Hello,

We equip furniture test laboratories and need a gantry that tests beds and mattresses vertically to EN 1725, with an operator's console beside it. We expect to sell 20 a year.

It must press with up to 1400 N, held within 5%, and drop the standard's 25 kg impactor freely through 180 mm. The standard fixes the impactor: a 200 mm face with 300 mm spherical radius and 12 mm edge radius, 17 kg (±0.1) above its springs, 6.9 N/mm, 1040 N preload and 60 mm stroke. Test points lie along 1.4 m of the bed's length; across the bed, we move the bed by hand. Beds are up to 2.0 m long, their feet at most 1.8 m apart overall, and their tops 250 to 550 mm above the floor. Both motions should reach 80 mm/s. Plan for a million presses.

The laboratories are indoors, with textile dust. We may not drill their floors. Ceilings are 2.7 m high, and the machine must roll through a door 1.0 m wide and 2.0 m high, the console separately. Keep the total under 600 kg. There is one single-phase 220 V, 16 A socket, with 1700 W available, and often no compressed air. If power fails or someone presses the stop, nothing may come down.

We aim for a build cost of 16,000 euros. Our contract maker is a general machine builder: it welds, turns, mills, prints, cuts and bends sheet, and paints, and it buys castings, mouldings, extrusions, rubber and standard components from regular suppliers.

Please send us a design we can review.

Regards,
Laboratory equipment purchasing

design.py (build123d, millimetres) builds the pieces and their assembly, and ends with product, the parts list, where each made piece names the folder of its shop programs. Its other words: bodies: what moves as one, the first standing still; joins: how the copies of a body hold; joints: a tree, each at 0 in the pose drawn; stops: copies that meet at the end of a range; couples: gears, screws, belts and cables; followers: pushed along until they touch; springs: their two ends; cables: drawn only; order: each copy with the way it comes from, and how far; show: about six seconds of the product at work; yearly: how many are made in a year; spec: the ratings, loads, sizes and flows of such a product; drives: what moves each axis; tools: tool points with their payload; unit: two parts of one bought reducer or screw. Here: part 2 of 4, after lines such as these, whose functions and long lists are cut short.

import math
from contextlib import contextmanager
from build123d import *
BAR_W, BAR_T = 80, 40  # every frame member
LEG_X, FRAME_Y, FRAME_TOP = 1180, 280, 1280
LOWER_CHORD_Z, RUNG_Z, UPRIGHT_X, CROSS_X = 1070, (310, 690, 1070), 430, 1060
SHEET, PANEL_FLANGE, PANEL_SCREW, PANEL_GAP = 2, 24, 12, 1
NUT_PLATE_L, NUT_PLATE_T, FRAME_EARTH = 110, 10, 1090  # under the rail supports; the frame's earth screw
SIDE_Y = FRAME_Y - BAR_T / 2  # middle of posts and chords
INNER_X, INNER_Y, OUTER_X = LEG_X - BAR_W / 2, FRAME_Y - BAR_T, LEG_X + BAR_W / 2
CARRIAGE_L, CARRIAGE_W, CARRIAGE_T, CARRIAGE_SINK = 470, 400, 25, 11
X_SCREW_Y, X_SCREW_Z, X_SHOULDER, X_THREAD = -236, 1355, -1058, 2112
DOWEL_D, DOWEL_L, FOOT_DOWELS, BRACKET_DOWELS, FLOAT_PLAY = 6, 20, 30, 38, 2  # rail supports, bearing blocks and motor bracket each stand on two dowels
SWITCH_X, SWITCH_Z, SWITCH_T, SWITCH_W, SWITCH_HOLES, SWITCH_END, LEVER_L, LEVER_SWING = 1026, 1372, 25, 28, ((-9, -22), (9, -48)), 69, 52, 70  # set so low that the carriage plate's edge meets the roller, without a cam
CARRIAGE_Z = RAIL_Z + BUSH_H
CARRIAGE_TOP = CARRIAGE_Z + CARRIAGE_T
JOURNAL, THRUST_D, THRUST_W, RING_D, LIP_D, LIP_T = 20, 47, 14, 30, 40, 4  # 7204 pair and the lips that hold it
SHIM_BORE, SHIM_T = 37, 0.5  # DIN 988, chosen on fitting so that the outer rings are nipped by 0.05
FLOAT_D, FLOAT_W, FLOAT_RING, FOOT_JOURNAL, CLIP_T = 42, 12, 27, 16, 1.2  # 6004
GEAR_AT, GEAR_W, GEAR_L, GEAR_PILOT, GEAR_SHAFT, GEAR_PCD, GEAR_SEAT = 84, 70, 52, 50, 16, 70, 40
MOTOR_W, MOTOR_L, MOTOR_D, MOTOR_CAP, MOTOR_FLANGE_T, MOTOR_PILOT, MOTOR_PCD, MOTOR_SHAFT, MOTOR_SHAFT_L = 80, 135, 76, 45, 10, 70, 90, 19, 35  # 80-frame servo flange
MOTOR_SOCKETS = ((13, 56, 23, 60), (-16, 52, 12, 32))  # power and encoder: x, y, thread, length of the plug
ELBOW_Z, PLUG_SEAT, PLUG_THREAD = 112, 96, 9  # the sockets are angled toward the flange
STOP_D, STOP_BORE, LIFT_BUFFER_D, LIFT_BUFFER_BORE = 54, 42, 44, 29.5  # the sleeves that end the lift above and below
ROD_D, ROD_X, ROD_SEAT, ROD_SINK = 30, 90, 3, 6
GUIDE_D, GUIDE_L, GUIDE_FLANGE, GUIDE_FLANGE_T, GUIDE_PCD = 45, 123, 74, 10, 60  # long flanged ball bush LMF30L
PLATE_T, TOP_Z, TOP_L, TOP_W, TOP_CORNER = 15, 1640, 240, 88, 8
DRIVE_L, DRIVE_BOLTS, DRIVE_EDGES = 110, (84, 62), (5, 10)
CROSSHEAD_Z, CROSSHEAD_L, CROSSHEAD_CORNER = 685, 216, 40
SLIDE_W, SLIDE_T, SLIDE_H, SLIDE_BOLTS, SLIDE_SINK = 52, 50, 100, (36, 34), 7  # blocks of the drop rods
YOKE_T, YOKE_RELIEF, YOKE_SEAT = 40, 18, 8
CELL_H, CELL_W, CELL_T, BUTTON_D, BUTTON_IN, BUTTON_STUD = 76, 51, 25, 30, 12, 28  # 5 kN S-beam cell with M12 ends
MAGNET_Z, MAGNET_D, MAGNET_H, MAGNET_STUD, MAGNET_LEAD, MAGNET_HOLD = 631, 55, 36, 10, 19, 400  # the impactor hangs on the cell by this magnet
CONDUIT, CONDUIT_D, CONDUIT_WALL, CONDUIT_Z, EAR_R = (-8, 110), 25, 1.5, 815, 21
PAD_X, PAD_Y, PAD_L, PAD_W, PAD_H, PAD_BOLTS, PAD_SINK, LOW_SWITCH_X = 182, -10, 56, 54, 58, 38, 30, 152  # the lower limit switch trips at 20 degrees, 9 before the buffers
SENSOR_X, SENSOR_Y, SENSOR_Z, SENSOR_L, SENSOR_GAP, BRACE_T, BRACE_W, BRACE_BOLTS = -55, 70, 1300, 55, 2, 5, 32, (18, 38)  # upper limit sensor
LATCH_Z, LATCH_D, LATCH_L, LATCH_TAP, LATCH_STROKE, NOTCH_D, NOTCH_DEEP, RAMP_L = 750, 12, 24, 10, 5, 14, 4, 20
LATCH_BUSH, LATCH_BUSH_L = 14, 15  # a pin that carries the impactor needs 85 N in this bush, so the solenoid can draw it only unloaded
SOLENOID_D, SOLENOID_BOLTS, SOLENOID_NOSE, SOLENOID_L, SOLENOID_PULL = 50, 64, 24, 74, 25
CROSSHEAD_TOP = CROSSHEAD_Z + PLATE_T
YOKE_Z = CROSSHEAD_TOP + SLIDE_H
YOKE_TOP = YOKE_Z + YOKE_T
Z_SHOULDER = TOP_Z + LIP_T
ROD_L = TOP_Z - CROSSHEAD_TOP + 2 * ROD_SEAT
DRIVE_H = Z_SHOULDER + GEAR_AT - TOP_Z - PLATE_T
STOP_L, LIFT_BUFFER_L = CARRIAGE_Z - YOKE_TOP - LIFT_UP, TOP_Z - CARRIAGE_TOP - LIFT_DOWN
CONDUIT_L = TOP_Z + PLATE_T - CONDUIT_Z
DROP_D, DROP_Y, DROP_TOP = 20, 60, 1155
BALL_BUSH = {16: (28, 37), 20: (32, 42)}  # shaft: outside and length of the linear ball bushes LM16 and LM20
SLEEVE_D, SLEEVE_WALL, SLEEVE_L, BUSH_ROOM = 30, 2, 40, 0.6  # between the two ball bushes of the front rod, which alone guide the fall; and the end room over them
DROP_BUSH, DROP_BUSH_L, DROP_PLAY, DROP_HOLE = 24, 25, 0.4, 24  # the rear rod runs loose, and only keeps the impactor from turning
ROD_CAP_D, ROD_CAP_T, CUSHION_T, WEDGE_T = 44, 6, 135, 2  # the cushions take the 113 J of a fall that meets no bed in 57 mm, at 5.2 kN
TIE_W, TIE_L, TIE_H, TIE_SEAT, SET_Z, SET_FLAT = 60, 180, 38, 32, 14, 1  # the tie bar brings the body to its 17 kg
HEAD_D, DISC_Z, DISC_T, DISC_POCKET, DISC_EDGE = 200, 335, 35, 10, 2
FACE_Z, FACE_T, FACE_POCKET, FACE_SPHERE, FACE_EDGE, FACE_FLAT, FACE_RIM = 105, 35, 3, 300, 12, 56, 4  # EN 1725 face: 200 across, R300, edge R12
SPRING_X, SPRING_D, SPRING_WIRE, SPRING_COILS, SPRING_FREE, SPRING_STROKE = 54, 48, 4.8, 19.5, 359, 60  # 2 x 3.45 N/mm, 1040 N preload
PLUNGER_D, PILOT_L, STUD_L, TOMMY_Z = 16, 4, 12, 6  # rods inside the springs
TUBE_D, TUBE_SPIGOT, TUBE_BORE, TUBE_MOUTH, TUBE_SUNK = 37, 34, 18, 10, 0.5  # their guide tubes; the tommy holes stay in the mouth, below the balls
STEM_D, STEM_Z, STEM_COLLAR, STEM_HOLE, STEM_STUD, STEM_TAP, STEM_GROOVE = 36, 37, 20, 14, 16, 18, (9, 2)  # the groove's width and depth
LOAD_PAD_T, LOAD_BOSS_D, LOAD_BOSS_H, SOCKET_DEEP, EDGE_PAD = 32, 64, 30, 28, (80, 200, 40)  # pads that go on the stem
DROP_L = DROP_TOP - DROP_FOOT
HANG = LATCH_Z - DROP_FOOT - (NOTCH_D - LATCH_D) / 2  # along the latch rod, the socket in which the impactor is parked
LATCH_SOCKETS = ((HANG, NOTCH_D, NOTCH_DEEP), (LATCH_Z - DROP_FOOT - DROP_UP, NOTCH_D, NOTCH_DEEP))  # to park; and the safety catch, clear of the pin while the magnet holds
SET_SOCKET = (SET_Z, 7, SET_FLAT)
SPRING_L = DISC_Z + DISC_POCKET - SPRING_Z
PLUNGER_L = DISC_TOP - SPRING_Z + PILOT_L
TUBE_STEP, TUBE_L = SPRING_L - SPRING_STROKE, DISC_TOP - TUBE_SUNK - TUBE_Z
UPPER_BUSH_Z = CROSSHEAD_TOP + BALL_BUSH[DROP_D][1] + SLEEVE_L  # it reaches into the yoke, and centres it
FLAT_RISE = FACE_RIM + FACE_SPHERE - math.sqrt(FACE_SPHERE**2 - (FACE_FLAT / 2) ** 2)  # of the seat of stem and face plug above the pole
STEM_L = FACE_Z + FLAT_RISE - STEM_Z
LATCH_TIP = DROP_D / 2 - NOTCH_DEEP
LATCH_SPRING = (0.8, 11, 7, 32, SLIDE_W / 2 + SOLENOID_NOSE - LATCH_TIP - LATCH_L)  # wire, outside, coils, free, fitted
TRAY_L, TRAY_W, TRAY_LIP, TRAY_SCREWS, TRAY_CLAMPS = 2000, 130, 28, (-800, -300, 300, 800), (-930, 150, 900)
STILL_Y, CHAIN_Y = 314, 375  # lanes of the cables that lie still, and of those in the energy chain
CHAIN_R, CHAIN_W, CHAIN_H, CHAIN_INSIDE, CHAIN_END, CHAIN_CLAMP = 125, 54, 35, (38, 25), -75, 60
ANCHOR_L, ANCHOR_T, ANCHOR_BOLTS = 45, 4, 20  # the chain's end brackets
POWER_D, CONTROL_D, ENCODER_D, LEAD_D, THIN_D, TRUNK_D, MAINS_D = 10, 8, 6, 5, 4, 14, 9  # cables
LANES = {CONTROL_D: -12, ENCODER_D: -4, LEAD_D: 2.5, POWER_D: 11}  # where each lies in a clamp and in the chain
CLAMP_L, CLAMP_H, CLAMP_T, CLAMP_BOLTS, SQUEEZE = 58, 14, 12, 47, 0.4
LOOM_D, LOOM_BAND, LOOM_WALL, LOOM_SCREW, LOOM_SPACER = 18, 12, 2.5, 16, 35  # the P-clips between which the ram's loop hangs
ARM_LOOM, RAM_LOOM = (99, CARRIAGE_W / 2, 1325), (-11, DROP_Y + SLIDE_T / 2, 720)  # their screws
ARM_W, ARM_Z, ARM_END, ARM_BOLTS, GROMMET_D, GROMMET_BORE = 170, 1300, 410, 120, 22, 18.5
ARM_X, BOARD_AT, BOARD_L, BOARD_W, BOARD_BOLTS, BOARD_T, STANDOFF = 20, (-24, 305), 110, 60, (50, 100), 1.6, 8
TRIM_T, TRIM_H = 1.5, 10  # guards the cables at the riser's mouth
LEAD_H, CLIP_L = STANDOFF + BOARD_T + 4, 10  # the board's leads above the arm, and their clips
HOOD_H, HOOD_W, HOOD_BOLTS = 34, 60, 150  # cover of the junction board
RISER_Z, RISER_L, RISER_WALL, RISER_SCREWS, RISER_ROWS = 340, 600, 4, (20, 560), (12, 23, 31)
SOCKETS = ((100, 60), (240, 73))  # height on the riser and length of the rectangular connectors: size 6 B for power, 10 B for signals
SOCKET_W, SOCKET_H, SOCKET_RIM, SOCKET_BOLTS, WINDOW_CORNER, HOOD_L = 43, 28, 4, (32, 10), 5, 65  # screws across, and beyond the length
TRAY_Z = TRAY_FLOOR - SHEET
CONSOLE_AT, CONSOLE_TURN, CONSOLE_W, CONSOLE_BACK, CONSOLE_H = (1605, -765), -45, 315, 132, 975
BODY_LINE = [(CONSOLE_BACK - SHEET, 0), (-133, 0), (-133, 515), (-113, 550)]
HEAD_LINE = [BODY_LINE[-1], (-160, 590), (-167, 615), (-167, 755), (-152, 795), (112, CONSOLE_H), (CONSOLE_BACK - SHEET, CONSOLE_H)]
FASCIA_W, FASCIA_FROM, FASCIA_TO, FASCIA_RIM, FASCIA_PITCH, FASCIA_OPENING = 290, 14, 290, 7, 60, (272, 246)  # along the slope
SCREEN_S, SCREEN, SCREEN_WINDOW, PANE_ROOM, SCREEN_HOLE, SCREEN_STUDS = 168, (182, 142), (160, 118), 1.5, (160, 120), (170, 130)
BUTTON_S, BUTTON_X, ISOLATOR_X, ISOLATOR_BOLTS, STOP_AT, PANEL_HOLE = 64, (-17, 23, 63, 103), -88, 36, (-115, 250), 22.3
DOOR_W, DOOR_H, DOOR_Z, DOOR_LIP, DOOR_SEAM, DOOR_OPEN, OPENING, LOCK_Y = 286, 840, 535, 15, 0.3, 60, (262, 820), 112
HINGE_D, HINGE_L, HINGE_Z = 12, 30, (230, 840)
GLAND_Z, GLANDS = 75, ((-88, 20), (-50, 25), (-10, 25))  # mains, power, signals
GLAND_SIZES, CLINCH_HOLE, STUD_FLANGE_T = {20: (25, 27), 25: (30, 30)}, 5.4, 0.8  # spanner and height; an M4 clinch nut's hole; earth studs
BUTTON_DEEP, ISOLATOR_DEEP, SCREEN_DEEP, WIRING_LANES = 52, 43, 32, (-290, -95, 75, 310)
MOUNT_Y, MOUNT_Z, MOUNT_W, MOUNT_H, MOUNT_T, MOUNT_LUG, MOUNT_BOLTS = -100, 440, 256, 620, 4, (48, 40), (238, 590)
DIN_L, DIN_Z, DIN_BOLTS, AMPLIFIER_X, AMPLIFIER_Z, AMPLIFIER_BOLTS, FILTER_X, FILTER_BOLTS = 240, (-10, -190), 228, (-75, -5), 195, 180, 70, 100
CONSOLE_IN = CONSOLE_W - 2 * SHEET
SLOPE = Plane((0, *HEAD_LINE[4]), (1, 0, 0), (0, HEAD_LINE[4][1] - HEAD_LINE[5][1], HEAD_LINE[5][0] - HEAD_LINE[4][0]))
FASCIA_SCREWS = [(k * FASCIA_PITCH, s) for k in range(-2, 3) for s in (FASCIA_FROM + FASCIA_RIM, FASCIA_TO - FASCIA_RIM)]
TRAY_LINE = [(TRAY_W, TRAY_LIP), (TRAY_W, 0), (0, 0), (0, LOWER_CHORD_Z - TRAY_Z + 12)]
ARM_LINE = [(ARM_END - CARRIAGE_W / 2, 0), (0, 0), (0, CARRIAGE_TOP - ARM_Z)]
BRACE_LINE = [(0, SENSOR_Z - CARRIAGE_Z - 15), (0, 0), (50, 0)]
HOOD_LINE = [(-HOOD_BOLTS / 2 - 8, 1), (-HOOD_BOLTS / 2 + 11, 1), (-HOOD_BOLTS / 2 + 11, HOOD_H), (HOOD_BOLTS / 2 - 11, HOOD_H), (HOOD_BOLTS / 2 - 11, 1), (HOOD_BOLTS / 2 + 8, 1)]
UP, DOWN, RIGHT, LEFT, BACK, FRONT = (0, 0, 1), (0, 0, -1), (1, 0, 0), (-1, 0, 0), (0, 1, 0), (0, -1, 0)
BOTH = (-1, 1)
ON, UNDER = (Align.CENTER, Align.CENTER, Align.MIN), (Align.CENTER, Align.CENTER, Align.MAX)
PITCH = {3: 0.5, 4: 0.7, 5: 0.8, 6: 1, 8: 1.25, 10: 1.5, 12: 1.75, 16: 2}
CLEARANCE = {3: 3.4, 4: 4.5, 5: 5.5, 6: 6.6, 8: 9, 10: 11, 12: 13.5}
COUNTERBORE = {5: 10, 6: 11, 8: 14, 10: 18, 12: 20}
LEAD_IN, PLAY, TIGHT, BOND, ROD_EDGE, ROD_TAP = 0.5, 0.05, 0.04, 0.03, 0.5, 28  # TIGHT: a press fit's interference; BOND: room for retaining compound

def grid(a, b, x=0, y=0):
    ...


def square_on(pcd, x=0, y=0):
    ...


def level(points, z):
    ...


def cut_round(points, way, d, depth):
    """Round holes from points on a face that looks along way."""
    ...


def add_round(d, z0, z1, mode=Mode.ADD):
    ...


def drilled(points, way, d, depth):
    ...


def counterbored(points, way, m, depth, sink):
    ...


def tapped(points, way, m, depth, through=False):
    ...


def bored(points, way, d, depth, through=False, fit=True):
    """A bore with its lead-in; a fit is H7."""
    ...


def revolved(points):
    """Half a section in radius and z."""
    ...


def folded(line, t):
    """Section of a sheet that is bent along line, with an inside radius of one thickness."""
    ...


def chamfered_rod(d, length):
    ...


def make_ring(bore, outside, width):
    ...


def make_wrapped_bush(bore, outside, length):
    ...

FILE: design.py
def make_servo_case():
    """Stator in the round body; brake and encoder under the rear cap."""
    with BuildPart() as case:
        with BuildSketch():
            RectangleRounded(MOTOR_W, MOTOR_W, 6)
            with Locations(*square_on(MOTOR_PCD)):
                Circle(CLEARANCE[5] / 2, mode=Mode.SUBTRACT)
        extrude(amount=MOTOR_FLANGE_T)
        add_round(MOTOR_PILOT - 0.02, -3, 0)
        add_round(MOTOR_D, MOTOR_FLANGE_T, MOTOR_L - MOTOR_CAP)
        with BuildSketch(Plane.XY.offset(MOTOR_L - MOTOR_CAP)) as cap:
            Rectangle(MOTOR_W, MOTOR_W)
            chamfer(cap.vertices(), 14)
            with Locations(*square_on(MOTOR_PCD)):
                Circle(5, mode=Mode.SUBTRACT)
        extrude(amount=MOTOR_CAP)
        chamfer(case.edges().group_by(Axis.Z)[-1], 2)
        for x, y, m, _ in MOTOR_SOCKETS:
            with Locations((x, MOTOR_W / 2, PLUG_SEAT)):
                Box(m + 2, y + m / 2 + 1 - MOTOR_W / 2, ELBOW_Z + m / 2 - PLUG_SEAT, align=(Align.CENTER, Align.MIN, Align.MIN))
            with Locations((x, y, PLUG_SEAT)):
                Cylinder(m / 2, PLUG_THREAD, align=UNDER)
        for d, z0, z1 in ((MOTOR_SHAFT + 0.1, -3, 122), (45, 18, 80), (60, 94, 102), (40, 114, 126)):
            add_round(d, z0, z1, Mode.SUBTRACT)
    return case.part


def make_servo_rotor():
    with BuildPart() as rotor:
        for d, z0, z1 in ((MOTOR_SHAFT, -MOTOR_SHAFT_L, 121), (44, 18.1, 79.9), (56, 96, 100), (34, 119, 121)):  # shaft, magnets, brake disc, code disc
            add_round(d, z0, z1)
        with Locations((MOTOR_SHAFT / 2 - 0.5, 0, -17)):
            Box(6, 6, 22)
    return rotor.part


def make_circular_plug(socket, nut, tail):
    """It is wired after its cable has been drawn through conduit and grommets."""
    _, _, m, length = MOTOR_SOCKETS[socket]
    r, body = nut / 2, nut / 2 - 1.5
    with BuildPart() as plug:
        revolve(revolved([(m / 2, 0), (r, 0), (r, 14), (body, 14), (body, length - 6), (tail / 2, length), (0, length), (0, PLUG_THREAD), (m / 2, PLUG_THREAD)]))
    return plug.part


# ================================================================ ram
def make_ram_rod():
    with BuildPart() as rod:
        revolve(chamfered_rod(ROD_D, ROD_L))
        tapped([(0, 0, 0)], DOWN, 10, ROD_TAP)
        tapped([(0, 0, ROD_L)], UP, 10, ROD_TAP)
    return rod.part


def make_ram_bush():
    """The flange's seat lies on z = 0."""
    with BuildPart() as bush:
        add_round(GUIDE_FLANGE, 0, GUIDE_FLANGE_T)
        add_round(GUIDE_D, GUIDE_FLANGE_T - GUIDE_L, 0)
        chamfer(bush.edges().sort_by(Axis.Z)[0], 0.9)
        cut_round([(0, 0, GUIDE_FLANGE_T)], UP, ROD_D + 0.04, GUIDE_L)
        cut_round([(0, 0, GUIDE_FLANGE_T)], UP, 39, 1.3)  # end seal
        cut_round(level(square_on(GUIDE_PCD), GUIDE_FLANGE_T), UP, CLEARANCE[6], GUIDE_FLANGE_T)
        cut_round(level(square_on(GUIDE_PCD), GUIDE_FLANGE_T), UP, COUNTERBORE[6], 6)
    return bush.part


def plate_with_ear(length, width, corner):
    """A plate's outline, with an ear at the back for the conduit."""
    with BuildSketch() as outline:
        RectangleRounded(length, width, corner)
        with Locations((CONDUIT[0], CONDUIT[1] + EAR_R)):
            RectangleRounded(2 * EAR_R, CONDUIT[1] + EAR_R, EAR_R - 4, align=(Align.CENTER, Align.MAX))
        fillet([v for v in outline.vertices() if abs(v.Y - width / 2) < 0.01 and abs(v.X - CONDUIT[0]) < EAR_R + 1], 6)
    return outline.sketch


def make_top_plate():
    rods = [(s * ROD_X, 0) for s in BOTH]
    with BuildPart() as plate:
        extrude(plate_with_ear(TOP_L, TOP_W, TOP_CORNER), PLATE_T, dir=UP)
        bored([(0, 0, PLATE_T)], UP, THRUST_D, PLATE_T - LIP_T)
        bored([(0, 0, LIP_T)], UP, LIP_D, LIP_T, through=True, fit=False)
        counterbored(level(rods, PLATE_T), UP, 10, PLATE_T, ROD_SINK)
        drilled(level(grid(*DRIVE_BOLTS), PLATE_T), UP, CLEARANCE[8], PLATE_T)
        bored([(*CONDUIT, PLATE_T)], UP, CONDUIT_D + 0.2, PLATE_T, through=True, fit=False)
        bored(level(rods, 0), DOWN, ROD_D + PLAY, ROD_SEAT)
        tapped([(CONDUIT[0], CONDUIT[1] + EAR_R, PLATE_T / 2)], BACK, 6, EAR_R - CONDUIT_D / 2 + 1, through=True)
    return plate.part


def make_drive_housing():
    """The lower thrust bearing centres it on the top plate."""
    seat = 2 * THRUST_W + SHIM_T + LIP_T - PLATE_T
    with BuildPart() as housing:
        Box(DRIVE_L, TOP_W, DRIVE_H, align=ON)
        for end, size in zip((0, -1), DRIVE_EDGES):
            chamfer(housing.edges().filter_by(Axis.Y).group_by(Axis.Z)[end], size)
        bored([(0, 0, 0)], DOWN, THRUST_D, seat)
        bored([(0, 0, seat)], DOWN, LIP_D, 5, through=True, fit=False)
        tapped(level(grid(*DRIVE_BOLTS), 0), DOWN, 8, 20)
        bored([(0, 0, DRIVE_H)], UP, GEAR_PILOT, DRIVE_H - seat - 5)
        tapped(level(square_on(GEAR_PCD), DRIVE_H), UP, 5, 13)
        drilled([(-13.5, TOP_W / 2, DRIVE_H - 31.5)], BACK, 8, TOP_W / 2 - 15)  # for the key of the coupling's lower clamp screw
    return housing.part


YOKE_L = 2 * DROP_Y + SLIDE_T


def slide_bolts(y=0):
    return [(s * SLIDE_BOLTS[0] / 2, y + s * SLIDE_BOLTS[1] / 2) for s in BOTH]


def slide_dowels(y=0):
    return [(-s * SLIDE_BOLTS[0] / 2, y + s * SLIDE_BOLTS[1] / 2) for s in BOTH]


SLIDE_SCREWS, SLIDE_DOWELS = slide_bolts(-DROP_Y) + slide_bolts(DROP_Y), slide_dowels(-DROP_Y) + slide_dowels(DROP_Y)


def make_crosshead():
    rods = [(s * ROD_X, 0) for s in BOTH]
    with BuildPart() as plate:
        with BuildSketch() as outline:
            Rectangle(CROSSHEAD_L, YOKE_L)
            chamfer(outline.vertices(), CROSSHEAD_CORNER)
            fillet(outline.vertices(), 5)
        extrude(amount=PLATE_T)
        bored(level(rods, PLATE_T), UP, ROD_D + PLAY, ROD_SEAT)
        bored(level(SLIDE_DOWELS, PLATE_T), UP, DOWEL_D, DOWEL_L / 2)
        bored([(0, 0, PLATE_T)], UP, 2 * (MAGNET_LEAD + THIN_D + 1), PLATE_T, through=True, fit=False)  # for the load button and the magnet's lead
        drilled([(0, s * DROP_Y, PLATE_T) for s in BOTH], UP, DROP_D + 2, PLATE_T)
        counterbored(level(rods, 0), DOWN, 10, PLATE_T, ROD_SINK)
        counterbored(level(SLIDE_SCREWS, 0), DOWN, 6, PLATE_T, SLIDE_SINK)
    return plate.part


def make_guide_block(bore=BALL_BUSH[DROP_D][0]):
    with BuildPart() as block:
        Box(SLIDE_W, SLIDE_T, SLIDE_H, align=ON)
        bored([(0, 0, 0)], DOWN, bore, SLIDE_H, through=True)
        bored(level(slide_dowels(), 0), DOWN, DOWEL_D, DOWEL_L / 2)
        tapped(level(slide_bolts(), 0), DOWN, 6, 16)
        tapped(level(slide_bolts(), SLIDE_H), UP, 6, 16)
    return block.part


def make_latch_block():
    """The rear guide block."""
    latch = LATCH_Z - CROSSHEAD_TOP
    with BuildPart() as block:
        add(make_guide_block(DROP_BUSH))
        bored([(SLIDE_W / 2, 0, latch)], RIGHT, LATCH_BUSH, SLIDE_W / 2 - 8, through=True)
        tapped([(SLIDE_W / 2, 0, latch + s * SOLENOID_BOLTS / 2) for s in BOTH], RIGHT, 4, 9)
        tapped([(RAM_LOOM[0], SLIDE_T / 2, RAM_LOOM[2] - CROSSHEAD_TOP)], BACK, 5, 10)
    return block.part


def make_ball_bush(shaft):
    outside, length = BALL_BUSH[shaft]
    with BuildPart() as bush:
        add(make_wrapped_bush(shaft, outside, length))
        for z, way in ((0, DOWN), (length, UP)):
            cut_round([(0, 0, z)], way, outside - 5, 1)  # end seals
    return bush.part


def make_bush_sleeve():
    return make_ring(SLEEVE_D - 2 * SLEEVE_WALL, SLEEVE_D, SLEEVE_L)


DROP_BUSH_LINE = [(DROP_BUSH / 2 - LEAD_IN, DROP_BUSH_L), ((DROP_BUSH + TIGHT) / 2, DROP_BUSH_L - LEAD_IN), ((DROP_BUSH + TIGHT) / 2, 0)]


def make_drop_bush():
    with BuildPart() as bush:
        revolve(revolved([(0, DROP_BUSH_L), *DROP_BUSH_LINE, (0, 0)]))
        Hole((DROP_D + DROP_PLAY) / 2)
    return bush.part


def make_yoke():
    """Carries the load cell below and the screw's foot bearing above, whose outer ring is free to slide in it."""
    outside, length = BALL_BUSH[DROP_D]
    seat = UPPER_BUSH_Z + length + BUSH_ROOM - YOKE_Z
    with BuildPart() as yoke:
        with Locations((0, -YOKE_L / 2)):
            Box(SLIDE_W, YOKE_L / 2 + CONDUIT[1] + EAR_R, YOKE_T, align=(Align.CENTER, Align.MIN, Align.MIN))
        bored([(0, -DROP_Y, 0)], DOWN, outside, seat)
        bored([(0, 0, YOKE_T)], UP, FLOAT_D, FLOAT_W + FLOAT_PLAY)
        bored([(0, 0, YOKE_T - FLOAT_W - FLOAT_PLAY)], UP, FLOAT_D - 6, YOKE_RELIEF - FLOAT_W - FLOAT_PLAY, fit=False)
        counterbored([(0, 0, YOKE_T - YOKE_RELIEF)], UP, 12, YOKE_T - YOKE_RELIEF, YOKE_T - YOKE_RELIEF - YOKE_SEAT)
        drilled([(0, s * DROP_Y, YOKE_T) for s in BOTH], UP, DROP_HOLE, YOKE_T)
        counterbored(level(SLIDE_SCREWS, YOKE_T), UP, 6, YOKE_T, SLIDE_SINK)
        bored([(*CONDUIT, YOKE_T)], UP, CONDUIT_D + 0.2, YOKE_TOP - CONDUIT_Z, fit=False)
        drilled([(*CONDUIT, CONDUIT_Z - YOKE_Z)], UP, CONDUIT_D - 2 * CONDUIT_WALL, CONDUIT_Z - YOKE_Z)
    return yoke.part


def make_load_cell():
    """It hangs from z = 0."""
    with BuildPart() as cell:
        with BuildSketch(Plane.XZ):
            with Locations((0, -CELL_H / 2)):
                Rectangle(CELL_W, CELL_H - 2)
                with Locations((10, 17), (-10, -17)):
                    SlotOverall(CELL_W, 8, mode=Mode.SUBTRACT)
        extrude(amount=CELL_T / 2, both=True)
        add_round(22, -1, 0)
        add_round(22, -CELL_H, 1 - CELL_H)
        with Locations((0, 0, -CELL_H / 2)):
            Box(36, CELL_T + 2, 22)  # covers of the gauges
        with Locations(Plane((CELL_W / 2, 0, -CELL_H / 2), z_dir=RIGHT)):
            Cylinder(6, 14, align=ON)  # cable gland
        cut_round([(0, 0, 0)], UP, 12, 17)
        cut_round([(0, 0, -CELL_H)], DOWN, 12, 17)
    return cell.part


def stud(m, length):
    """Outline of a threaded end from its tip at z = 0 down to its shoulder, with the thread's relief."""
    core, relief = m / 2 - 0.75 * PITCH[m], 2 * PITCH[m]
    return [(core, 0), (m / 2, core - m / 2), (m / 2, relief - length), (core, relief - length), (core, -length)]


BUTTON_L = YOKE_Z - CELL_H + BUTTON_IN - MAGNET_Z - MAGNET_H


def make_load_button():
    """It carries the magnet on the cell; z = 0 is the tip of its M12 stud."""
    r, foot = BUTTON_D / 2, -BUTTON_L - MAGNET_STUD
    with BuildPart() as button:
        revolve(revolved([(0, 0), *stud(12, BUTTON_STUD), (r, -BUTTON_STUD), (r, -BUTTON_L), *[(x, foot - z) for x, z in stud(8, MAGNET_STUD)[::-1]], (0, foot)]))
    return button.part


def make_holding_magnet():
    """A steel pot, whose poles lie on z = 0."""
    with BuildPart() as magnet:
        revolve(revolved([(0, 0), (11, 0), (11, 0.3), (MAGNET_D / 2 - 3, 0.3), (MAGNET_D / 2 - 3, 0), (MAGNET_D / 2, 0), (MAGNET_D / 2, MAGNET_H), (0, MAGNET_H)]))
        cut_round([(0, 0, MAGNET_H)], UP, 8, MAGNET_STUD + 2)
    return magnet.part


LATCH_LINE = [(LATCH_D / 2 - PLAY / 2 - 0.3, 0), (LATCH_D / 2 - PLAY / 2, 0.3), (LATCH_D / 2 - PLAY / 2, LATCH_L)]


def make_latch_pin():
    with BuildPart() as pin:
        revolve(revolved([(0, 0), *LATCH_LINE, (0, LATCH_L)]))
        tapped([(0, 0, LATCH_L)], UP, 5, LATCH_TAP)
    return pin.part


def make_latch_spring():
    wire, outside, _, _, fitted = LATCH_SPRING
    return make_ring(outside - 2 * wire, outside, fitted)


def make_solenoid_body():
    with BuildPart() as body:
        with BuildSketch():
            RectangleRounded(SOLENOID_BOLTS + 12, SOLENOID_D + 2, 6)
            with GridLocations(SOLENOID_BOLTS, 0, 2, 1):
                Circle(CLEARANCE[4] / 2, mode=Mode.SUBTRACT)
        extrude(amount=4)
        add_round(SOLENOID_D, 4, SOLENOID_L)
        for d, z0, z1 in ((LATCH_D + 1, 0, SOLENOID_NOSE), (6.1, 0, 40), (16.1, 30, 65 + LATCH_STROKE)):
            add_round(d, z0, z1, Mode.SUBTRACT)
    return body.part


PIN_BACK = LATCH_TIP + LATCH_L - SLIDE_W / 2  # the pin's tail inside the solenoid


def make_solenoid_plunger():
    with BuildPart() as plunger:
        for d, z0, z1 in ((5, PIN_BACK - 8, PIN_BACK), (6, PIN_BACK, 31), (16, 31, 65)):
            add_round(d, z0, z1)
    return plunger.part


def make_ram_stop():
    """A rubber sleeve round the nut; the yoke meets it just after the upper sensor has stopped the drive."""
    return make_ring(STOP_BORE, STOP_D, STOP_L)


def make_lift_buffer():
    """A rubber sleeve that grips a ram rod under the top plate; it meets the ram bush just after the lower switch has stopped the drive."""
    return make_ring(LIFT_BUFFER_BORE, LIFT_BUFFER_D, LIFT_BUFFER_L)


def make_conduit():
    return make_ring(CONDUIT_D - 2 * CONDUIT_WALL, CONDUIT_D, CONDUIT_L)


def make_sensor_bracket():
    with BuildPart() as bracket:
        extrude(folded(BRACE_LINE, BRACE_T), BRACE_W / 2, both=True)
        drilled([(0, y, 0) for y in BRACE_BOLTS], UP, CLEARANCE[5], BRACE_T)
        cut_round([(0, 0, SENSOR_Z - CARRIAGE_Z)], FRONT, 12.5, BRACE_T)
    return bracket.part


def make_proximity_sensor():
    with BuildPart() as sensor:
        add_round(12, 0, 45)
        add_round(10, 45, SENSOR_L)
    return sensor.part


# ================================================================ impactor
def make_drop_rod(sockets=()):
    with BuildPart() as rod:
        revolve(chamfered_rod(DROP_D, DROP_L))
        tapped([(0, 0, 0)], DOWN, 10, ROD_TAP)
        tapped([(0, 0, DROP_L)], UP, 10, ROD_TAP)
        for z, d, deep in (SET_SOCKET, *sockets):
            cut_round([(DROP_D / 2, 0, z)], RIGHT, d, deep)
    return rod.part


def make_latch_rod():
    """The parking socket runs out in a ramp: what pushes the impactor up lifts the pin out, so the ram's thrust can only pass through the load cell."""
    foot = HANG - NOTCH_D / 2
    with BuildPart() as rod:
        add(make_drop_rod(LATCH_SOCKETS))
        with BuildSketch(Plane.XZ):
            Polygon((LATCH_TIP, HANG), (LATCH_TIP, foot), (DROP_D / 2, foot - RAMP_L), (DROP_D / 2, HANG), align=None)
        extrude(amount=NOTCH_D / 2, both=True, mode=Mode.SUBTRACT)
    return rod.part


def make_rod_cap():
    with BuildPart() as cap:
        Cylinder(ROD_CAP_D / 2, ROD_CAP_T, align=ON)
        chamfer(cap.edges().sort_by(Axis.Z)[-1], 1)
        drilled([(0, 0, ROD_CAP_T)], UP, CLEARANCE[10], ROD_CAP_T)
    return cap.part


def make_drop_cushion():
    return make_ring(DROP_HOLE, ROD_CAP_D, CUSHION_T)


def make_tie_bar():
    rods = [(0, s * DROP_Y) for s in BOTH]
    with BuildPart() as bar:
        Box(TIE_W, TIE_L, TIE_H, align=ON)
        bored(level(rods, TIE_H), UP, DROP_D + PLAY, TIE_SEAT)
        drilled(level(rods, TIE_H - TIE_SEAT), UP, CLEARANCE[10], TIE_H - TIE_SEAT)
        tapped([(TIE_W / 2, y, TIE_H - TIE_SEAT + SET_Z) for _, y in rods], RIGHT, 6, TIE_W / 2 - DROP_D / 2 + 1, through=True)
    return bar.part


def make_impactor_disc():
    with BuildPart() as disc:
        Cylinder(HEAD_D / 2, DISC_T, align=ON)
        chamfer(disc.edges().filter_by(GeomType.CIRCLE), DISC_EDGE)
        bored([(s * SPRING_X, 0, 0) for s in BOTH], DOWN, SPRING_D + 2, DISC_POCKET, fit=False)
        bored([(s * SPRING_X, 0, DISC_POCKET) for s in BOTH], DOWN, TUBE_SPIGOT, DISC_T - DISC_POCKET, through=True)
        drilled([(0, s * DROP_Y, 0) for s in BOTH], DOWN, CLEARANCE[10], DISC_T)
    return disc.part


TUBE_SEAT = (BALL_BUSH[PLUNGER_D][0] + BOND) / 2
TUBE_SEATS = (TUBE_MOUTH + BALL_BUSH[PLUNGER_D][1], BALL_BUSH[PLUNGER_D][1])  # deep, from below and from above
TUBE_LINE = [(TUBE_SPIGOT / 2 - LEAD_IN, TUBE_L), ((TUBE_SPIGOT - BOND) / 2, TUBE_L - LEAD_IN), ((TUBE_SPIGOT - BOND) / 2, TUBE_STEP), (TUBE_D / 2, TUBE_STEP)]


def make_guide_tube():
    """Set in the disc with retaining compound, up to its shoulder, inside a spring; its two ball bushes keep the striking face from cocking."""
    with BuildPart() as tube:
        revolve(revolved([(0, TUBE_L), *TUBE_LINE, (TUBE_D / 2, 1), (TUBE_D / 2 - 1, 0), (0, 0)]))
        Hole(TUBE_BORE / 2)
        for z, way, deep in zip((0, TUBE_L), (DOWN, UP), TUBE_SEATS):
            cut_round([(0, 0, z)], way, 2 * TUBE_SEAT, deep)
    return tube.part


def pad_section(height, flat=0):
    """The standard's face, with its pole on z = 0."""
    rise = FACE_SPHERE - math.sqrt(FACE_SPHERE**2 - flat**2)
    with BuildSketch(Plane.XZ) as section:
        with Locations((0, FACE_SPHERE)):
            Circle(FACE_SPHERE)
        with Locations((0, rise)):
            Rectangle(HEAD_D / 2, height - rise, align=(Align.MIN, Align.MIN), mode=Mode.INTERSECT)
        rim = section.vertices().group_by(Axis.X)[-1].sort_by(Axis.Y)
        fillet(rim[0], FACE_EDGE)
        chamfer(section.vertices().group_by(Axis.X)[-1].sort_by(Axis.Y)[-1], 1)
    return section.sketch


PILOT_FLOOR = FACE_T - FACE_POCKET - PILOT_L


def make_striking_plate():
    rods = [(s * SPRING_X, 0) for s in BOTH]
    with BuildPart() as plate:
        revolve(pad_section(FACE_T, FACE_FLAT / 2))
        add_round(FACE_FLAT + 0.4, 0, FLAT_RISE, Mode.SUBTRACT)  # the seat of stem and face plug
        bored(level(rods, FACE_T), UP, SPRING_D + 2, FACE_POCKET, fit=False)
        bored(level(rods, FACE_T - FACE_POCKET), UP, PLUNGER_D, PILOT_L)
        tapped(level(rods, PILOT_FLOOR), UP, 10, STUD_L + 1)
        tapped([(0, 0, FLAT_RISE)], DOWN, 16, STEM_TAP)
    return plate.part


def make_spring_rod():
    """Its ground diameter is the pilot that locates it in the striking plate; z = 0 is its shoulder."""
    with BuildPart() as rod:
        revolve(chamfered_rod(PLUNGER_D, PLUNGER_L))
        revolve(revolved([(0, -STUD_L), *[(r, -STUD_L - z) for r, z in stud(10, STUD_L)], (0, 0)]))
        tapped([(0, 0, PLUNGER_L)], UP, 10, ROD_TAP)
        drilled([(PLUNGER_D / 2, 0, PILOT_L + TOMMY_Z)], RIGHT, 5, PLUNGER_D)  # for a tommy bar
    return rod.part


def make_impactor_spring():
    return make_ring(SPRING_D - 2 * SPRING_WIRE, SPRING_D, SPRING_L)


GROOVE_LINE = [(STEM_D / 2 - PLAY - deep, STEM_HOLE - STEM_L + s * STEM_GROOVE[0] / 2) for s, deep in ((-1, 0), (-1, STEM_GROOVE[1]), (1, STEM_GROOVE[1]), (1, 0))]
STEM_LINE = [(STEM_D / 2 - PLAY - 2, -STEM_L), (STEM_D / 2 - PLAY, 2 - STEM_L), *GROOVE_LINE, (STEM_D / 2 - PLAY, -STEM_COLLAR), (FACE_FLAT / 2, -STEM_COLLAR)]


def make_tool_stem():
    """Takes the pads in force tests, and is unscrewed for impact tests."""
    with BuildPart() as stem:
        revolve(revolved([(0, -STEM_L), *STEM_LINE, (FACE_FLAT / 2, 0), *[(r, z + STEM_STUD) for r, z in stud(16, STEM_STUD)[::-1]], (0, STEM_STUD)]))
        drilled([(STEM_D / 2, 0, STEM_HOLE - STEM_L)], RIGHT, 8, STEM_D)
    return stem.part


def make_face_plug():
    """Takes the stem's place in impact tests and completes the sphere; a two-pin spanner turns it. Its seat lies on z = 0."""
    with BuildPart() as plug:
        with BuildSketch(Plane.XZ):
            with Locations((0, FACE_SPHERE - FLAT_RISE)):
                Circle(FACE_SPHERE)
            Rectangle(FACE_FLAT / 2, 2 * FLAT_RISE, align=(Align.MIN, Align.MAX), mode=Mode.INTERSECT)
        revolve()
        revolve(revolved([(0, 0), *[(r, z + STEM_STUD) for r, z in stud(16, STEM_STUD)[::-1]], (0, STEM_STUD)]))
        drilled([(s * 18, 0, -FLAT_RISE) for s in BOTH], DOWN, 4, FLAT_RISE)
    return plug.part


def make_loading_pad():
    top = LOAD_PAD_T + LOAD_BOSS_H
    with BuildPart() as pad:
        revolve(pad_section(LOAD_PAD_T))
        add_round(LOAD_BOSS_D, LOAD_PAD_T, top)
        bored([(0, 0, top)], UP, STEM_D, SOCKET_DEEP)
        tapped([(LOAD_BOSS_D / 2, 0, top - SOCKET_DEEP + STEM_HOLE)], RIGHT, 8, (LOAD_BOSS_D - STEM_D) / 2 + 1, through=True)
    return pad.part


def make_edge_pad():
    width, length, height = EDGE_PAD
    with BuildPart() as pad:
        Box(width, length, height, align=ON)
        fillet(pad.edges().filter_by(Axis.Y).group_by(Axis.Z)[0], FACE_EDGE)
        bored([(0, 0, height)], UP, STEM_D, SOCKET_DEEP)
        tapped([(width / 2, 0, height - SOCKET_DEEP + STEM_HOLE)], RIGHT, 8, (width - STEM_D) / 2 + 1, through=True)
    return pad.part


# ================================================================ cable ways
def clamp_screws(clamps):
    return [(x, y + s * CLAMP_BOLTS / 2) for x, y in clamps for s in BOTH]


ARM_CLAMP, ANCHOR_SCREWS = (CHAIN_CLAMP, CHAIN_Y), [(CHAIN_END + ANCHOR_L / 2, CHAIN_Y + s * ANCHOR_BOLTS / 2) for s in BOTH]
CLAMPS = [*((x, STILL_Y) for x in TRAY_CLAMPS), ARM_CLAMP, (TRAY_CLAMPS[-1], CHAIN_Y)]
TRAY_NUTS = clamp_screws(CLAMPS) + ANCHOR_SCREWS


def make_cable_tray():
    with BuildPart() as tray:
        extrude(folded(TRAY_LINE, SHEET), TRAY_L / 2, both=True)
        cut_round([(x, 0, LOWER_CHORD_Z - TRAY_Z) for x in TRAY_SCREWS], FRONT, CLEARANCE[5], SHEET)
        drilled([(x, y - FRAME_Y, SHEET) for x, y in TRAY_NUTS], UP, CLINCH_HOLE, SHEET)
    return tray.part


def make_chain_bracket():
    """End link of the energy chain, which leaves it toward -x."""
    with BuildPart() as bracket:
        Box(ANCHOR_L, CHAIN_W, CHAIN_H, align=(Align.MIN, Align.CENTER, Align.MIN))
        chamfer(bracket.edges().filter_by(Axis.Y).group_by(Axis.X)[-1].sort_by(Axis.Z)[-1], CHAIN_H / 2)
        with Locations((0, 0, ANCHOR_T)):
            Box(ANCHOR_L, CHAIN_INSIDE[0], CHAIN_H, align=(Align.MIN, Align.CENTER, Align.MIN), mode=Mode.SUBTRACT)
        cut_round([(ANCHOR_L / 2, s * ANCHOR_BOLTS / 2, ANCHOR_T) for s in BOTH], UP, CLEARANCE[4], ANCHOR_T)
    return bracket.part


def on_arm(points):
    return [(x - ARM_X, y - CARRIAGE_W / 2, BRACE_T) for x, y in points]


BOARD_SCREWS, HOOD_SCREWS = grid(*BOARD_BOLTS, *BOARD_AT), [(BOARD_AT[0], BOARD_AT[1] + s * HOOD_BOLTS / 2) for s in BOTH]


def make_cable_arm():
    with BuildPart() as arm:
        extrude(folded(ARM_LINE, BRACE_T), ARM_W / 2, both=True)
        cut_round([(s * ARM_BOLTS / 2, 0, CARRIAGE_TOP - CARRIAGE_T / 2 - ARM_Z) for s in BOTH], FRONT, CLEARANCE[6], BRACE_T)
        tapped([(ARM_LOOM[0] - ARM_X, 0, ARM_LOOM[2] - ARM_Z)], FRONT, 5, BRACE_T, through=True)
        tapped(on_arm(BOARD_SCREWS), UP, 3, BRACE_T, through=True)
        tapped(on_arm(HOOD_SCREWS + ANCHOR_SCREWS + clamp_screws([ARM_CLAMP])), UP, 4, BRACE_T, through=True)
    return arm.part


def make_grommet():
    """It is pushed into a hole until its flange lies on z = 0."""
    a, b, c = GROMMET_BORE / 2, GROMMET_D / 2 + 0.25, CONDUIT_D / 2
    with BuildPart() as grommet:
        revolve(revolved([(a, -12), (b - 1, -12), (b, -10), (b, 0), (c, 0), (c, 2), (a, 2)]))
    return grommet.part


def make_lead_clip():
    """Its tie closes round a lead that runs along x."""
    with BuildPart() as clip:
        Box(CLIP_L, 12, 2, align=ON)
        Box(4, CONTROL_D + 3, LEAD_H + CONTROL_D / 2 + 1.5, align=ON)
        cut_round([(2, 0, LEAD_H)], RIGHT, CONTROL_D, 4)
    return clip.part


def make_cable_clamp():
    """A saddle with a step for each cable, a little lower than the cable is thick."""
    with BuildPart() as clamp:
        with BuildSketch(Plane.YZ):
            Rectangle(CLAMP_L, CLAMP_H, align=(Align.CENTER, Align.MIN))
            for d, lane in LANES.items():
                with Locations((lane, 0)):
                    Rectangle(d + 1, d - SQUEEZE, align=(Align.CENTER, Align.MIN), mode=Mode.SUBTRACT)
        extrude(amount=CLAMP_T / 2, both=True)
        drilled(level(clamp_screws([(0, 0)]), CLAMP_H), UP, CLEARANCE[4], CLAMP_H)
    return clamp.part


LOOM_AXIS = (LOOM_SCREW, 0, LOOM_D / 2 + LOOM_WALL)


def make_loom_clip():
    """A P-clip, with its screw on z."""
    with BuildPart() as clip:
        with BuildSketch(Plane.XZ):
            with Locations((LOOM_AXIS[0], LOOM_AXIS[2])):
                Circle(LOOM_D / 2 + LOOM_WALL)
                Circle(LOOM_D / 2, mode=Mode.SUBTRACT)
            with Locations((LOOM_SCREW, 0)):
                Rectangle(LOOM_SCREW + LOOM_BAND / 2, 2, align=(Align.MAX, Align.MIN))
        extrude(amount=LOOM_BAND / 2, both=True)
        cut_round([(0, 0, 2)], UP, CLEARANCE[5], 2)
    return clip.part


def make_junction_board():
    with BuildPart() as board:
        with BuildSketch():
            Rectangle(BOARD_W, BOARD_L)
            with Locations(*grid(*BOARD_BOLTS)):
                Circle(1.6, mode=Mode.SUBTRACT)
        extrude(amount=BOARD_T)
    return board.part


def make_board_hood():
    with BuildPart() as hood:
        extrude(folded(HOOD_LINE, 1), HOOD_W / 2, both=True)
        cut_round([(0, s * HOOD_BOLTS / 2, 1) for s in BOTH], UP, CLEARANCE[4], 1)
    return hood.part


def socket_window(length):
    return SOCKET_W - 2 * SOCKET_RIM, length - 2 * SOCKET_RIM


def socket_screws(length, z=0):
    return grid(SOCKET_BOLTS[0], length + SOCKET_BOLTS[1], 0, z)


RISER_TAPS = [p for z, length in SOCKETS for p in socket_screws(length, z)]


def make_cable_riser():
    face = BAR_T / 2
    with BuildPart() as riser:
        with BuildSketch():
            RectangleRounded(BAR_T, BAR_W, RISER_WALL + 1)
            RectangleRounded(BAR_T - 2 * RISER_WALL, BAR_W - 2 * RISER_WALL, 1, mode=Mode.SUBTRACT)
        extrude(amount=RISER_L)
        with BuildSketch(Plane.YZ.offset(face)):
            for z, length in SOCKETS:
                with Locations((0, z)):
                    RectangleRounded(*socket_window(length), WINDOW_CORNER)
        extrude(amount=-RISER_WALL, mode=Mode.SUBTRACT)
        tapped([(face, y, z) for y, z in RISER_TAPS], RIGHT, 4, RISER_WALL, through=True)
        drilled([(face, 0, z) for z in RISER_SCREWS], RIGHT, 11, RISER_WALL)
        drilled([(-face, 0, z) for z in RISER_SCREWS], LEFT, CLEARANCE[5], RISER_WALL)
    return riser.part


def make_riser_trim():
    """Edge trim round the riser's mouth; z = 0 lies on the cut edge."""
    with BuildPart() as trim:
        with BuildSketch(Plane.XY.offset(TRIM_T)):
            RectangleRounded(BAR_T - 2 * RISER_WALL + 0.08, BAR_W - 2 * RISER_WALL + 0.08, 1.04)  # its ribs, as squeezed in the tube
        extrude(amount=-TRIM_H)
        with BuildSketch():
            RectangleRounded(BAR_T, BAR_W, RISER_WALL + 1)
        extrude(amount=TRIM_T)
        Box(BAR_T - 2 * (RISER_WALL + TRIM_T), BAR_W - 2 * (RISER_WALL + TRIM_T), 2 * TRIM_H, mode=Mode.SUBTRACT)
    return trim.part


def make_leg_socket(length):
    """Bulkhead housing of a rectangular connector, with its insert."""
    with BuildPart() as socket:
        with BuildSketch():
            RectangleRounded(SOCKET_W, length + 2 * SOCKET_BOLTS[1], 5)
            with Locations(*socket_screws(length)):
                Circle(CLEARANCE[4] / 2, mode=Mode.SUBTRACT)
        extrude(amount=4)
        with BuildSketch():
            RectangleRounded(SOCKET_W, length, 5)
        extrude(amount=SOCKET_H)
        Box(*(side - 4 for side in socket_window(length)), 12, align=ON, mode=Mode.SUBTRACT)
        with Locations((0, 0, SOCKET_H)):
            Box(30, length - 15, 8, align=ON)
    return socket.part


def make_leg_plug(length):
    with BuildPart() as plug:
        with BuildSketch():
            RectangleRounded(SOCKET_W, length, 5)
        extrude(amount=45)
        fillet(plug.edges().group_by(Axis.Z)[-1], 4)
        add_round(28, 45, HOOD_L)
        Box(30, length - 15, 8, align=ON, mode=Mode.SUBTRACT)
    return plug.part

# ================================================================ console
def make_console_side():
    with BuildPart() as side:
        with BuildSketch():
            Polygon((CONSOLE_BACK, BODY_LINE[-1][1]), *BODY_LINE[:0:-1], (CONSOLE_BACK, 0), align=None)
            with Locations((0, 212)):
                with GridLocations(0, 12, 1, 3):
                    SlotOverall(150, 4, mode=Mode.SUBTRACT)  # air inlet
        extrude(amount=SHEET, dir=UP)
    return side.part


def make_console_cheek():
    with BuildPart() as cheek:
        with BuildSketch():
            Polygon((CONSOLE_BACK, CONSOLE_H), *HEAD_LINE[-2::-1], (CONSOLE_BACK, HEAD_LINE[0][1]), align=None)
        extrude(amount=SHEET, dir=UP)
    return cheek.part


def make_console_front():
    """Floor and front in one."""
    with BuildPart() as front:
        extrude(folded(BODY_LINE, SHEET), CONSOLE_IN / 2, both=True)
    return front.part


def make_console_head():
    with BuildPart() as head:
        extrude(folded(HEAD_LINE, SHEET), CONSOLE_IN / 2, both=True)
        with BuildSketch(SLOPE):
            with Locations((0, (FASCIA_FROM + FASCIA_TO) / 2)):
                RectangleRounded(*FASCIA_OPENING, 4)
        extrude(amount=-SHEET, mode=Mode.SUBTRACT)
        drilled([tuple(SLOPE.from_local_coords(p)) for p in FASCIA_SCREWS], tuple(SLOPE.z_dir), CLINCH_HOLE, SHEET)
    return head.part


def make_console_back():
    with BuildPart() as back:
        with BuildSketch():
            Rectangle(CONSOLE_IN, CONSOLE_H, align=(Align.CENTER, Align.MIN))
            with Locations((0, DOOR_Z)):
                RectangleRounded(*OPENING, 5, mode=Mode.SUBTRACT)
            for x, m in GLANDS:
                with Locations((x, GLAND_Z)):
                    Circle(m / 2 + 0.25, mode=Mode.SUBTRACT)
        extrude(amount=SHEET)
    return back.part


DOOR_BEND = 2 * SHEET
DOOR_LIPS = ((DOOR_W, DOOR_H, DOOR_H), (DOOR_H, DOOR_W, DOOR_W - 2 * (SHEET + DOOR_SEAM)))  # of the sides, and of top and bottom: apart, length of their edge, their own length


def make_console_door():
    """A pan, whose four lips shut on the back all round the opening; x points up."""
    with BuildPart() as door:
        for turn, (apart, edge, lip) in zip((0, 90), DOOR_LIPS):
            with BuildPart(mode=Mode.PRIVATE) as channel:
                extrude(folded([(-apart / 2, 0), (-apart / 2, DOOR_LIP), (apart / 2, DOOR_LIP), (apart / 2, 0)], SHEET), edge / 2 - DOOR_BEND, both=True)
                with GridLocations(0, apart - SHEET, 1, 2):
                    Box(lip, SHEET, DOOR_LIP - DOOR_BEND, align=ON)
            add(channel.part, rotation=(0, 0, turn))
        with BuildSketch(Plane.XY.offset(DOOR_LIP)):
            with Locations((240, 0)):
                with GridLocations(12, 0, 6, 1):
                    SlotOverall(150, 4, rotation=90)  # air outlet
            with Locations((0, LOCK_Y)):
                Circle(9.75)
        extrude(amount=-SHEET, mode=Mode.SUBTRACT)
    return door.part


def make_hinge_pin_half():
    """Weld-on hinge: this half stands on the console's back, toward -y."""
    with BuildPart() as half:
        add_round(HINGE_D, -HINGE_L, 0)
        Box(6, HINGE_D / 2, HINGE_L, align=(Align.CENTER, Align.MAX, Align.MAX))
        add_round(7, 0, 20)
    return half.part


def make_hinge_cap_half():
    with BuildPart() as half:
        add_round(HINGE_D, 0, HINGE_L)
        Box(HINGE_D / 2, 6, HINGE_L, align=(Align.MIN, Align.CENTER, Align.MIN))
        add_round(7.1, 0, 21, Mode.SUBTRACT)
    return half.part


def make_panel_unit(m, collar, high, deep):
    """What goes through a round hole in a panel: a collar in front, a threaded barrel behind."""
    with BuildPart() as unit:
        add_round(collar, 0, high)
        chamfer(unit.edges().sort_by(Axis.Z)[-1], 1)
        add_round(m, -14, 0)
        add_round(m - 3, -deep, -14)
    return unit.part


def make_door_lock():
    with BuildPart() as lock:
        add(make_panel_unit(19, 24, 3, 19))
        with Locations((0, 0, 3)):
            Box(2, 8, 10, align=UNDER, mode=Mode.SUBTRACT)
    return lock.part


def make_lock_cam():
    with BuildPart() as cam:
        with BuildSketch():
            with Locations((-12, 0)):
                SlotOverall(42, 18)
        extrude(amount=-2)
    return cam.part


def make_fascia():
    with BuildPart() as fascia:
        with BuildSketch():
            with Locations((0, (FASCIA_FROM + FASCIA_TO) / 2)):
                RectangleRounded(FASCIA_W, FASCIA_TO - FASCIA_FROM, 4)
            with Locations((0, SCREEN_S)):
                RectangleRounded(*SCREEN_HOLE, 1, mode=Mode.SUBTRACT)
            with Locations(*[(x, BUTTON_S) for x in BUTTON_X], STOP_AT):
                Circle(PANEL_HOLE / 2, mode=Mode.SUBTRACT)
            with Locations((ISOLATOR_X, BUTTON_S)):
                Circle(5, mode=Mode.SUBTRACT)
            with Locations(*FASCIA_SCREWS, *grid(ISOLATOR_BOLTS, ISOLATOR_BOLTS, ISOLATOR_X, BUTTON_S)):
                Circle(CLEARANCE[4] / 2, mode=Mode.SUBTRACT)
            with Locations(*grid(*SCREEN_STUDS, 0, SCREEN_S)):
                Circle(CLEARANCE[3] / 2, mode=Mode.SUBTRACT)
        extrude(amount=SHEET)
    return fascia.part


def make_touch_screen():
    with BuildPart() as screen:
        with BuildSketch():
            RectangleRounded(*SCREEN, 5)
        extrude(amount=6)
        with Locations((0, 0, 6)):
            Box(*SCREEN_WINDOW, 2, align=UNDER, mode=Mode.SUBTRACT)
        Box(SCREEN_HOLE[0] - 2, SCREEN_HOLE[1] - 2, SCREEN_DEEP, align=UNDER)
        with Locations(*grid(*SCREEN_STUDS)):
            Cylinder(1.5, 8, align=UNDER)
    return screen.part


def make_screen_glass():
    with BuildPart() as glass:
        Box(*(side - 2 * PANE_ROOM for side in SCREEN_WINDOW), 1, align=ON)
    return glass.part


def make_screen_gasket():
    with BuildPart() as gasket:
        Box(*SCREEN_WINDOW, 1, align=UNDER)
        Box(*(side - 12 for side in SCREEN_WINDOW), 1, align=UNDER, mode=Mode.SUBTRACT)
    return gasket.part


def make_push_button():
    with BuildPart() as button:
        add(make_panel_unit(22, 29.5, 11, BUTTON_DEEP))  # the contact blocks, 30 x 40, clip on behind the nut and are drawn as part of the barrel
        add_round(22.7, 3, 11, Mode.SUBTRACT)
    return button.part


def make_button_cap():
    with BuildPart() as cap:
        add_round(22.5, 3, 11)
    return cap.part


def make_stop_head():
    with BuildPart() as head:
        revolve(revolved([(0, 3), (11.25, 3), (11.25, 20), (15, 22), (15, 34), (11, 38), (0, 39)]))
    return head.part


def flatted_spindle(d):
    with BuildSketch() as section:
        Circle(d / 2)
        with Locations((d / 2 - 1, 0)):
            Rectangle(d, d, align=(Align.MIN, Align.CENTER), mode=Mode.SUBTRACT)
    return section.sketch


def make_isolator():
    """Rotary cam switch behind the fascia."""
    with BuildPart() as switch:
        Box(45, 45, ISOLATOR_DEEP, align=UNDER)
        extrude(flatted_spindle(6), 8, dir=UP)
        cut_round(level(grid(ISOLATOR_BOLTS, ISOLATOR_BOLTS), 0), UP, 4, 12)
    return switch.part


def make_isolator_knob():
    with BuildPart() as knob:
        add_round(27, 0, 5)
        with BuildSketch():
            SlotOverall(32, 9, rotation=90)
        extrude(amount=20)
        extrude(flatted_spindle(5.94), 5.5, dir=UP, mode=Mode.SUBTRACT)
    return knob.part


def make_gland(m):
    flats, high = GLAND_SIZES[m]
    with BuildPart() as gland:
        add(make_panel_unit(m, flats - 1, high, 15))
        with BuildSketch():
            RegularPolygon(flats / 2, 6, major_radius=False)
        extrude(amount=6)
        add_round(m - 9, -15, high, Mode.SUBTRACT)
    return gland.part


def make_mounting_lug():
    with BuildPart() as lug:
        with Locations((CONSOLE_IN / 2 - MOUNT_BOLTS[0] / 2, 0)):
            Box(*MOUNT_LUG, BRACE_T, align=(Align.MAX, Align.CENTER, Align.MIN))
        tapped([(0, 0, BRACE_T)], UP, 5, BRACE_T, through=True)
    return lug.part


DIN_SCREWS = [(s * DIN_BOLTS / 2, y) for y in DIN_Z for s in BOTH]
AMPLIFIER_SCREWS = [(x, AMPLIFIER_Z + s * AMPLIFIER_BOLTS / 2) for x in AMPLIFIER_X for s in BOTH]
FILTER_SCREWS = [(FILTER_X, AMPLIFIER_Z + s * FILTER_BOLTS / 2) for s in BOTH]
EARTH_SCREW = (20, -265)


def make_mounting_plate():
    with BuildPart() as plate:
        with BuildSketch():
            RectangleRounded(MOUNT_W, MOUNT_H, 3)
            with Locations(*grid(*MOUNT_BOLTS)):
                Circle(CLEARANCE[5] / 2, mode=Mode.SUBTRACT)
        extrude(amount=MOUNT_T)
        tapped(level([*DIN_SCREWS, *AMPLIFIER_SCREWS, *FILTER_SCREWS, EARTH_SCREW], MOUNT_T), UP, 4, MOUNT_T, through=True)
    return plate.part


def make_din_rail():
    """Top-hat rail 35 x 7.5 to EN 60715."""
    with BuildPart() as rail:
        with BuildSketch(Plane.YZ):
            half = [(13.5, 0), (13.5, 6.5), (17.5, 6.5), (17.5, 7.5), (12.5, 7.5), (12.5, 1)]
            Polygon(*half, *[(-y, z) for y, z in half[::-1]], align=None)
        extrude(amount=DIN_L / 2, both=True)
        cut_round([(s * DIN_BOLTS / 2, 0, 1) for s in BOTH], UP, CLEARANCE[4], 1)
    return rail.part


def make_din_unit(width, height, deep):
    """A device that snaps over the top-hat rail, with a terminal step above and below."""
    with BuildPart() as unit:
        with Locations((0, 0, 4.5)):
            Box(width, height, deep - 20, align=ON)
            Box(width, height - 36, deep, align=ON)
            Box(width, 34, 3, align=ON, mode=Mode.SUBTRACT)
        with Locations((0, 0, 6.5)):
            Box(width, 35, 1, align=ON, mode=Mode.SUBTRACT)
    return unit.part


def make_tabbed_unit(width, bolts, deep, fins=0):
    """A device with a screw tab above and below."""
    with BuildPart() as unit:
        Box(width, bolts - 16, deep, align=ON)
        Box(width, bolts + 12, 3, align=ON)
        cut_round([(0, s * bolts / 2, 3) for s in BOTH], UP, CLEARANCE[4], 3)
        if fins:
            with Locations(*[(width / 2, 0, 15 + 12 * k) for k in range(fins)]):
                Box(24, bolts - 16, 7, mode=Mode.SUBTRACT)
    return unit.part


def make_earth_terminal():
    """Ring terminal; its barrel points to -x."""
    with BuildPart() as terminal:
        with BuildSketch():
            with Locations((-4, 0)):
                SlotOverall(17, 9)
            Circle(CLEARANCE[4] / 2, mode=Mode.SUBTRACT)
        extrude(amount=1)
        with Locations(Plane((-8, 0, 3), z_dir=LEFT)):
            Cylinder(2.8, 10, align=ON)
    return terminal.part


def make_weld_stud():
    with BuildPart() as pin:
        add_round(5.5, 0, STUD_FLANGE_T)
        add_round(4, STUD_FLANGE_T, 10)
    return pin.part


def make_clinch_nut():
    with BuildPart() as nut:
        add_round(7.9, 0, 2)
        add_round(CLINCH_HOLE, -0.9, 0)
        add_round(4, -0.9, 2, Mode.SUBTRACT)
    return nut.part


def make_toothed_washer():
    with BuildPart() as washer:
        add(make_ring(4.3, 8, 0.5))
        with PolarLocations(4, 9):
            Box(1.6, 0.8, 0.5, align=ON, mode=Mode.SUBTRACT)
    return washer.part


def make_mains_plug():
    with BuildPart() as plug:
        revolve(revolved([(0, 0), (7, 0), (8, 18), (18, 30), (18, 55), (0, 55)]))
        with Locations((-9.5, 0, 55), (9.5, 0, 55)):
            Cylinder(2.4, 19, align=ON)
    return plug.part


# ================================================================ standard parts
CAP_HEAD = {3: (5.5, 2.5), 4: (7, 3), 5: (8.5, 4), 6: (10, 5), 8: (13, 6), 10: (16, 8), 12: (18, 10)}  # head, key
BUTTON_HEAD = {4: (7.6, 2.2, 2.5), 5: (9.5, 2.75, 3)}  # head, height, key


def make_cap_screw(m, length):
    head, key = CAP_HEAD[m]
    with BuildPart() as screw:
        revolve(revolved([(0, -length), (0.42 * m, -length), (m / 2, 0.08 * m - length), (m / 2, 0), (head / 2, 0), (head / 2, 0.9 * m), (head / 2 - 0.1 * m, m), (0, m)]))
        with BuildSketch(Plane.XY.offset(m)):
            RegularPolygon(key / 2, 6, major_radius=False)
        extrude(amount=-0.55 * m, mode=Mode.SUBTRACT)
    return screw.part


def make_button_screw(m, length):
    head, high, key = BUTTON_HEAD[m]
    with BuildPart() as screw:
        revolve(revolved([(0, -length), (m / 2, -length), (m / 2, 0), (head / 2, 0), (head / 2, 0.15 * high), (0.4 * head, 0.6 * high), (0.22 * head, high), (0, high)]))
        with BuildSketch(Plane.XY.offset(high)):
            RegularPolygon(key / 2, 6, major_radius=False)
        extrude(amount=-0.6 * high, mode=Mode.SUBTRACT)
    return screw.part


def make_set_screw(m, length):
    with BuildPart() as screw:
        revolve(revolved([(0, -length), (0.4 * m, -length), (m / 2, 0.1 * m - length), (m / 2, 0), (0, 0)]))
        with BuildSketch():
            RegularPolygon(m / 4, 6, major_radius=False)
        extrude(amount=-0.6 * m, mode=Mode.SUBTRACT)
    return screw.part


def make_nut(m, flats, high):
    with BuildPart() as nut:
        with BuildSketch():
            RegularPolygon(flats / 2, 6, major_radius=False)
            Circle(m / 2, mode=Mode.SUBTRACT)
        extrude(amount=high)
    return nut.part


def make_dowel():
    with BuildPart() as dowel:
        Cylinder(DOWEL_D / 2, DOWEL_L, align=ON)
        chamfer(dowel.edges().filter_by(GeomType.CIRCLE), 0.6)
    return dowel.part


# ================================================================ assembly: where each copy stands, on which body, and the way it comes in
PLACES, BODIES, JOINS, STEPS = {}, {"frame": []}, [], [[]]
WORLD = Location()
X_DRIVE, Z_DRIVE = Location(Plane((X_SHOULDER, X_SCREW_Y, X_SCREW_Z), UP, LEFT)), Pos(0, 0, Z_SHOULDER)
LATCH = Location(Plane((SLIDE_W / 2, DROP_Y, LATCH_Z), UP, RIGHT))
LOW_SWITCH = Location(Plane((LOW_SWITCH_X, PAD_Y, CARRIAGE_TOP + PAD_H + SWITCH_T / 2), UP, LEFT))
END_SWITCH = {s: Pos(s * SWITCH_X, 0, SWITCH_Z) for s in BOTH}
RISER = Pos(OUTER_X + BAR_T / 2, SIDE_Y, RISER_Z)
ARM_CLIP, RAM_CLIP = Location(Plane(ARM_LOOM, RIGHT, FRONT)), Location(Plane(RAM_LOOM, LEFT, BACK)) * Pos(0, 0, LOOM_SPACER)
CONSOLE = Pos(*CONSOLE_AT) * Rot(Z=CONSOLE_TURN)
DESK = CONSOLE * Location(SLOPE) * Pos(0, 0, SHEET)  # the face of the fascia
REAR = CONSOLE * Location(Plane((0, CONSOLE_BACK - SHEET, 0), LEFT, BACK))
MOUNT = CONSOLE * Location(Plane((0, MOUNT_Y + MOUNT_T, MOUNT_Z), LEFT, BACK))  # the face of the mounting plate
HINGE = CONSOLE * Pos(-DOOR_W / 2 - HINGE_D / 2, CONSOLE_BACK + HINGE_D / 2)
DOOR = HINGE * Rot(Z=DOOR_OPEN) * Location(Plane((DOOR_W / 2 + HINGE_D / 2, -HINGE_D / 2, DOOR_Z), UP, BACK))
HALF_TURN, OVER = Rot(Z=180), Rot(X=180)
PLATE_CLIP, DOOR_CLIP = (75, -280), -85  # the door's earth lead is tied on both sides of the hinge
EARTH = {"case": REAR * Pos(90, 90, 0) * OVER, "door": DOOR * Pos(-190, -90, DOOR_LIP - SHEET) * OVER, "fascia": DESK * Pos(115, 200, -SHEET) * Rot(Z=90) * OVER,
         "plate": MOUNT * Pos(*EARTH_SCREW), "frame": Location(Plane((FRAME_EARTH, FRAME_Y, LOWER_CHORD_Z), LEFT, BACK))}  # each has its own lead, on bare metal
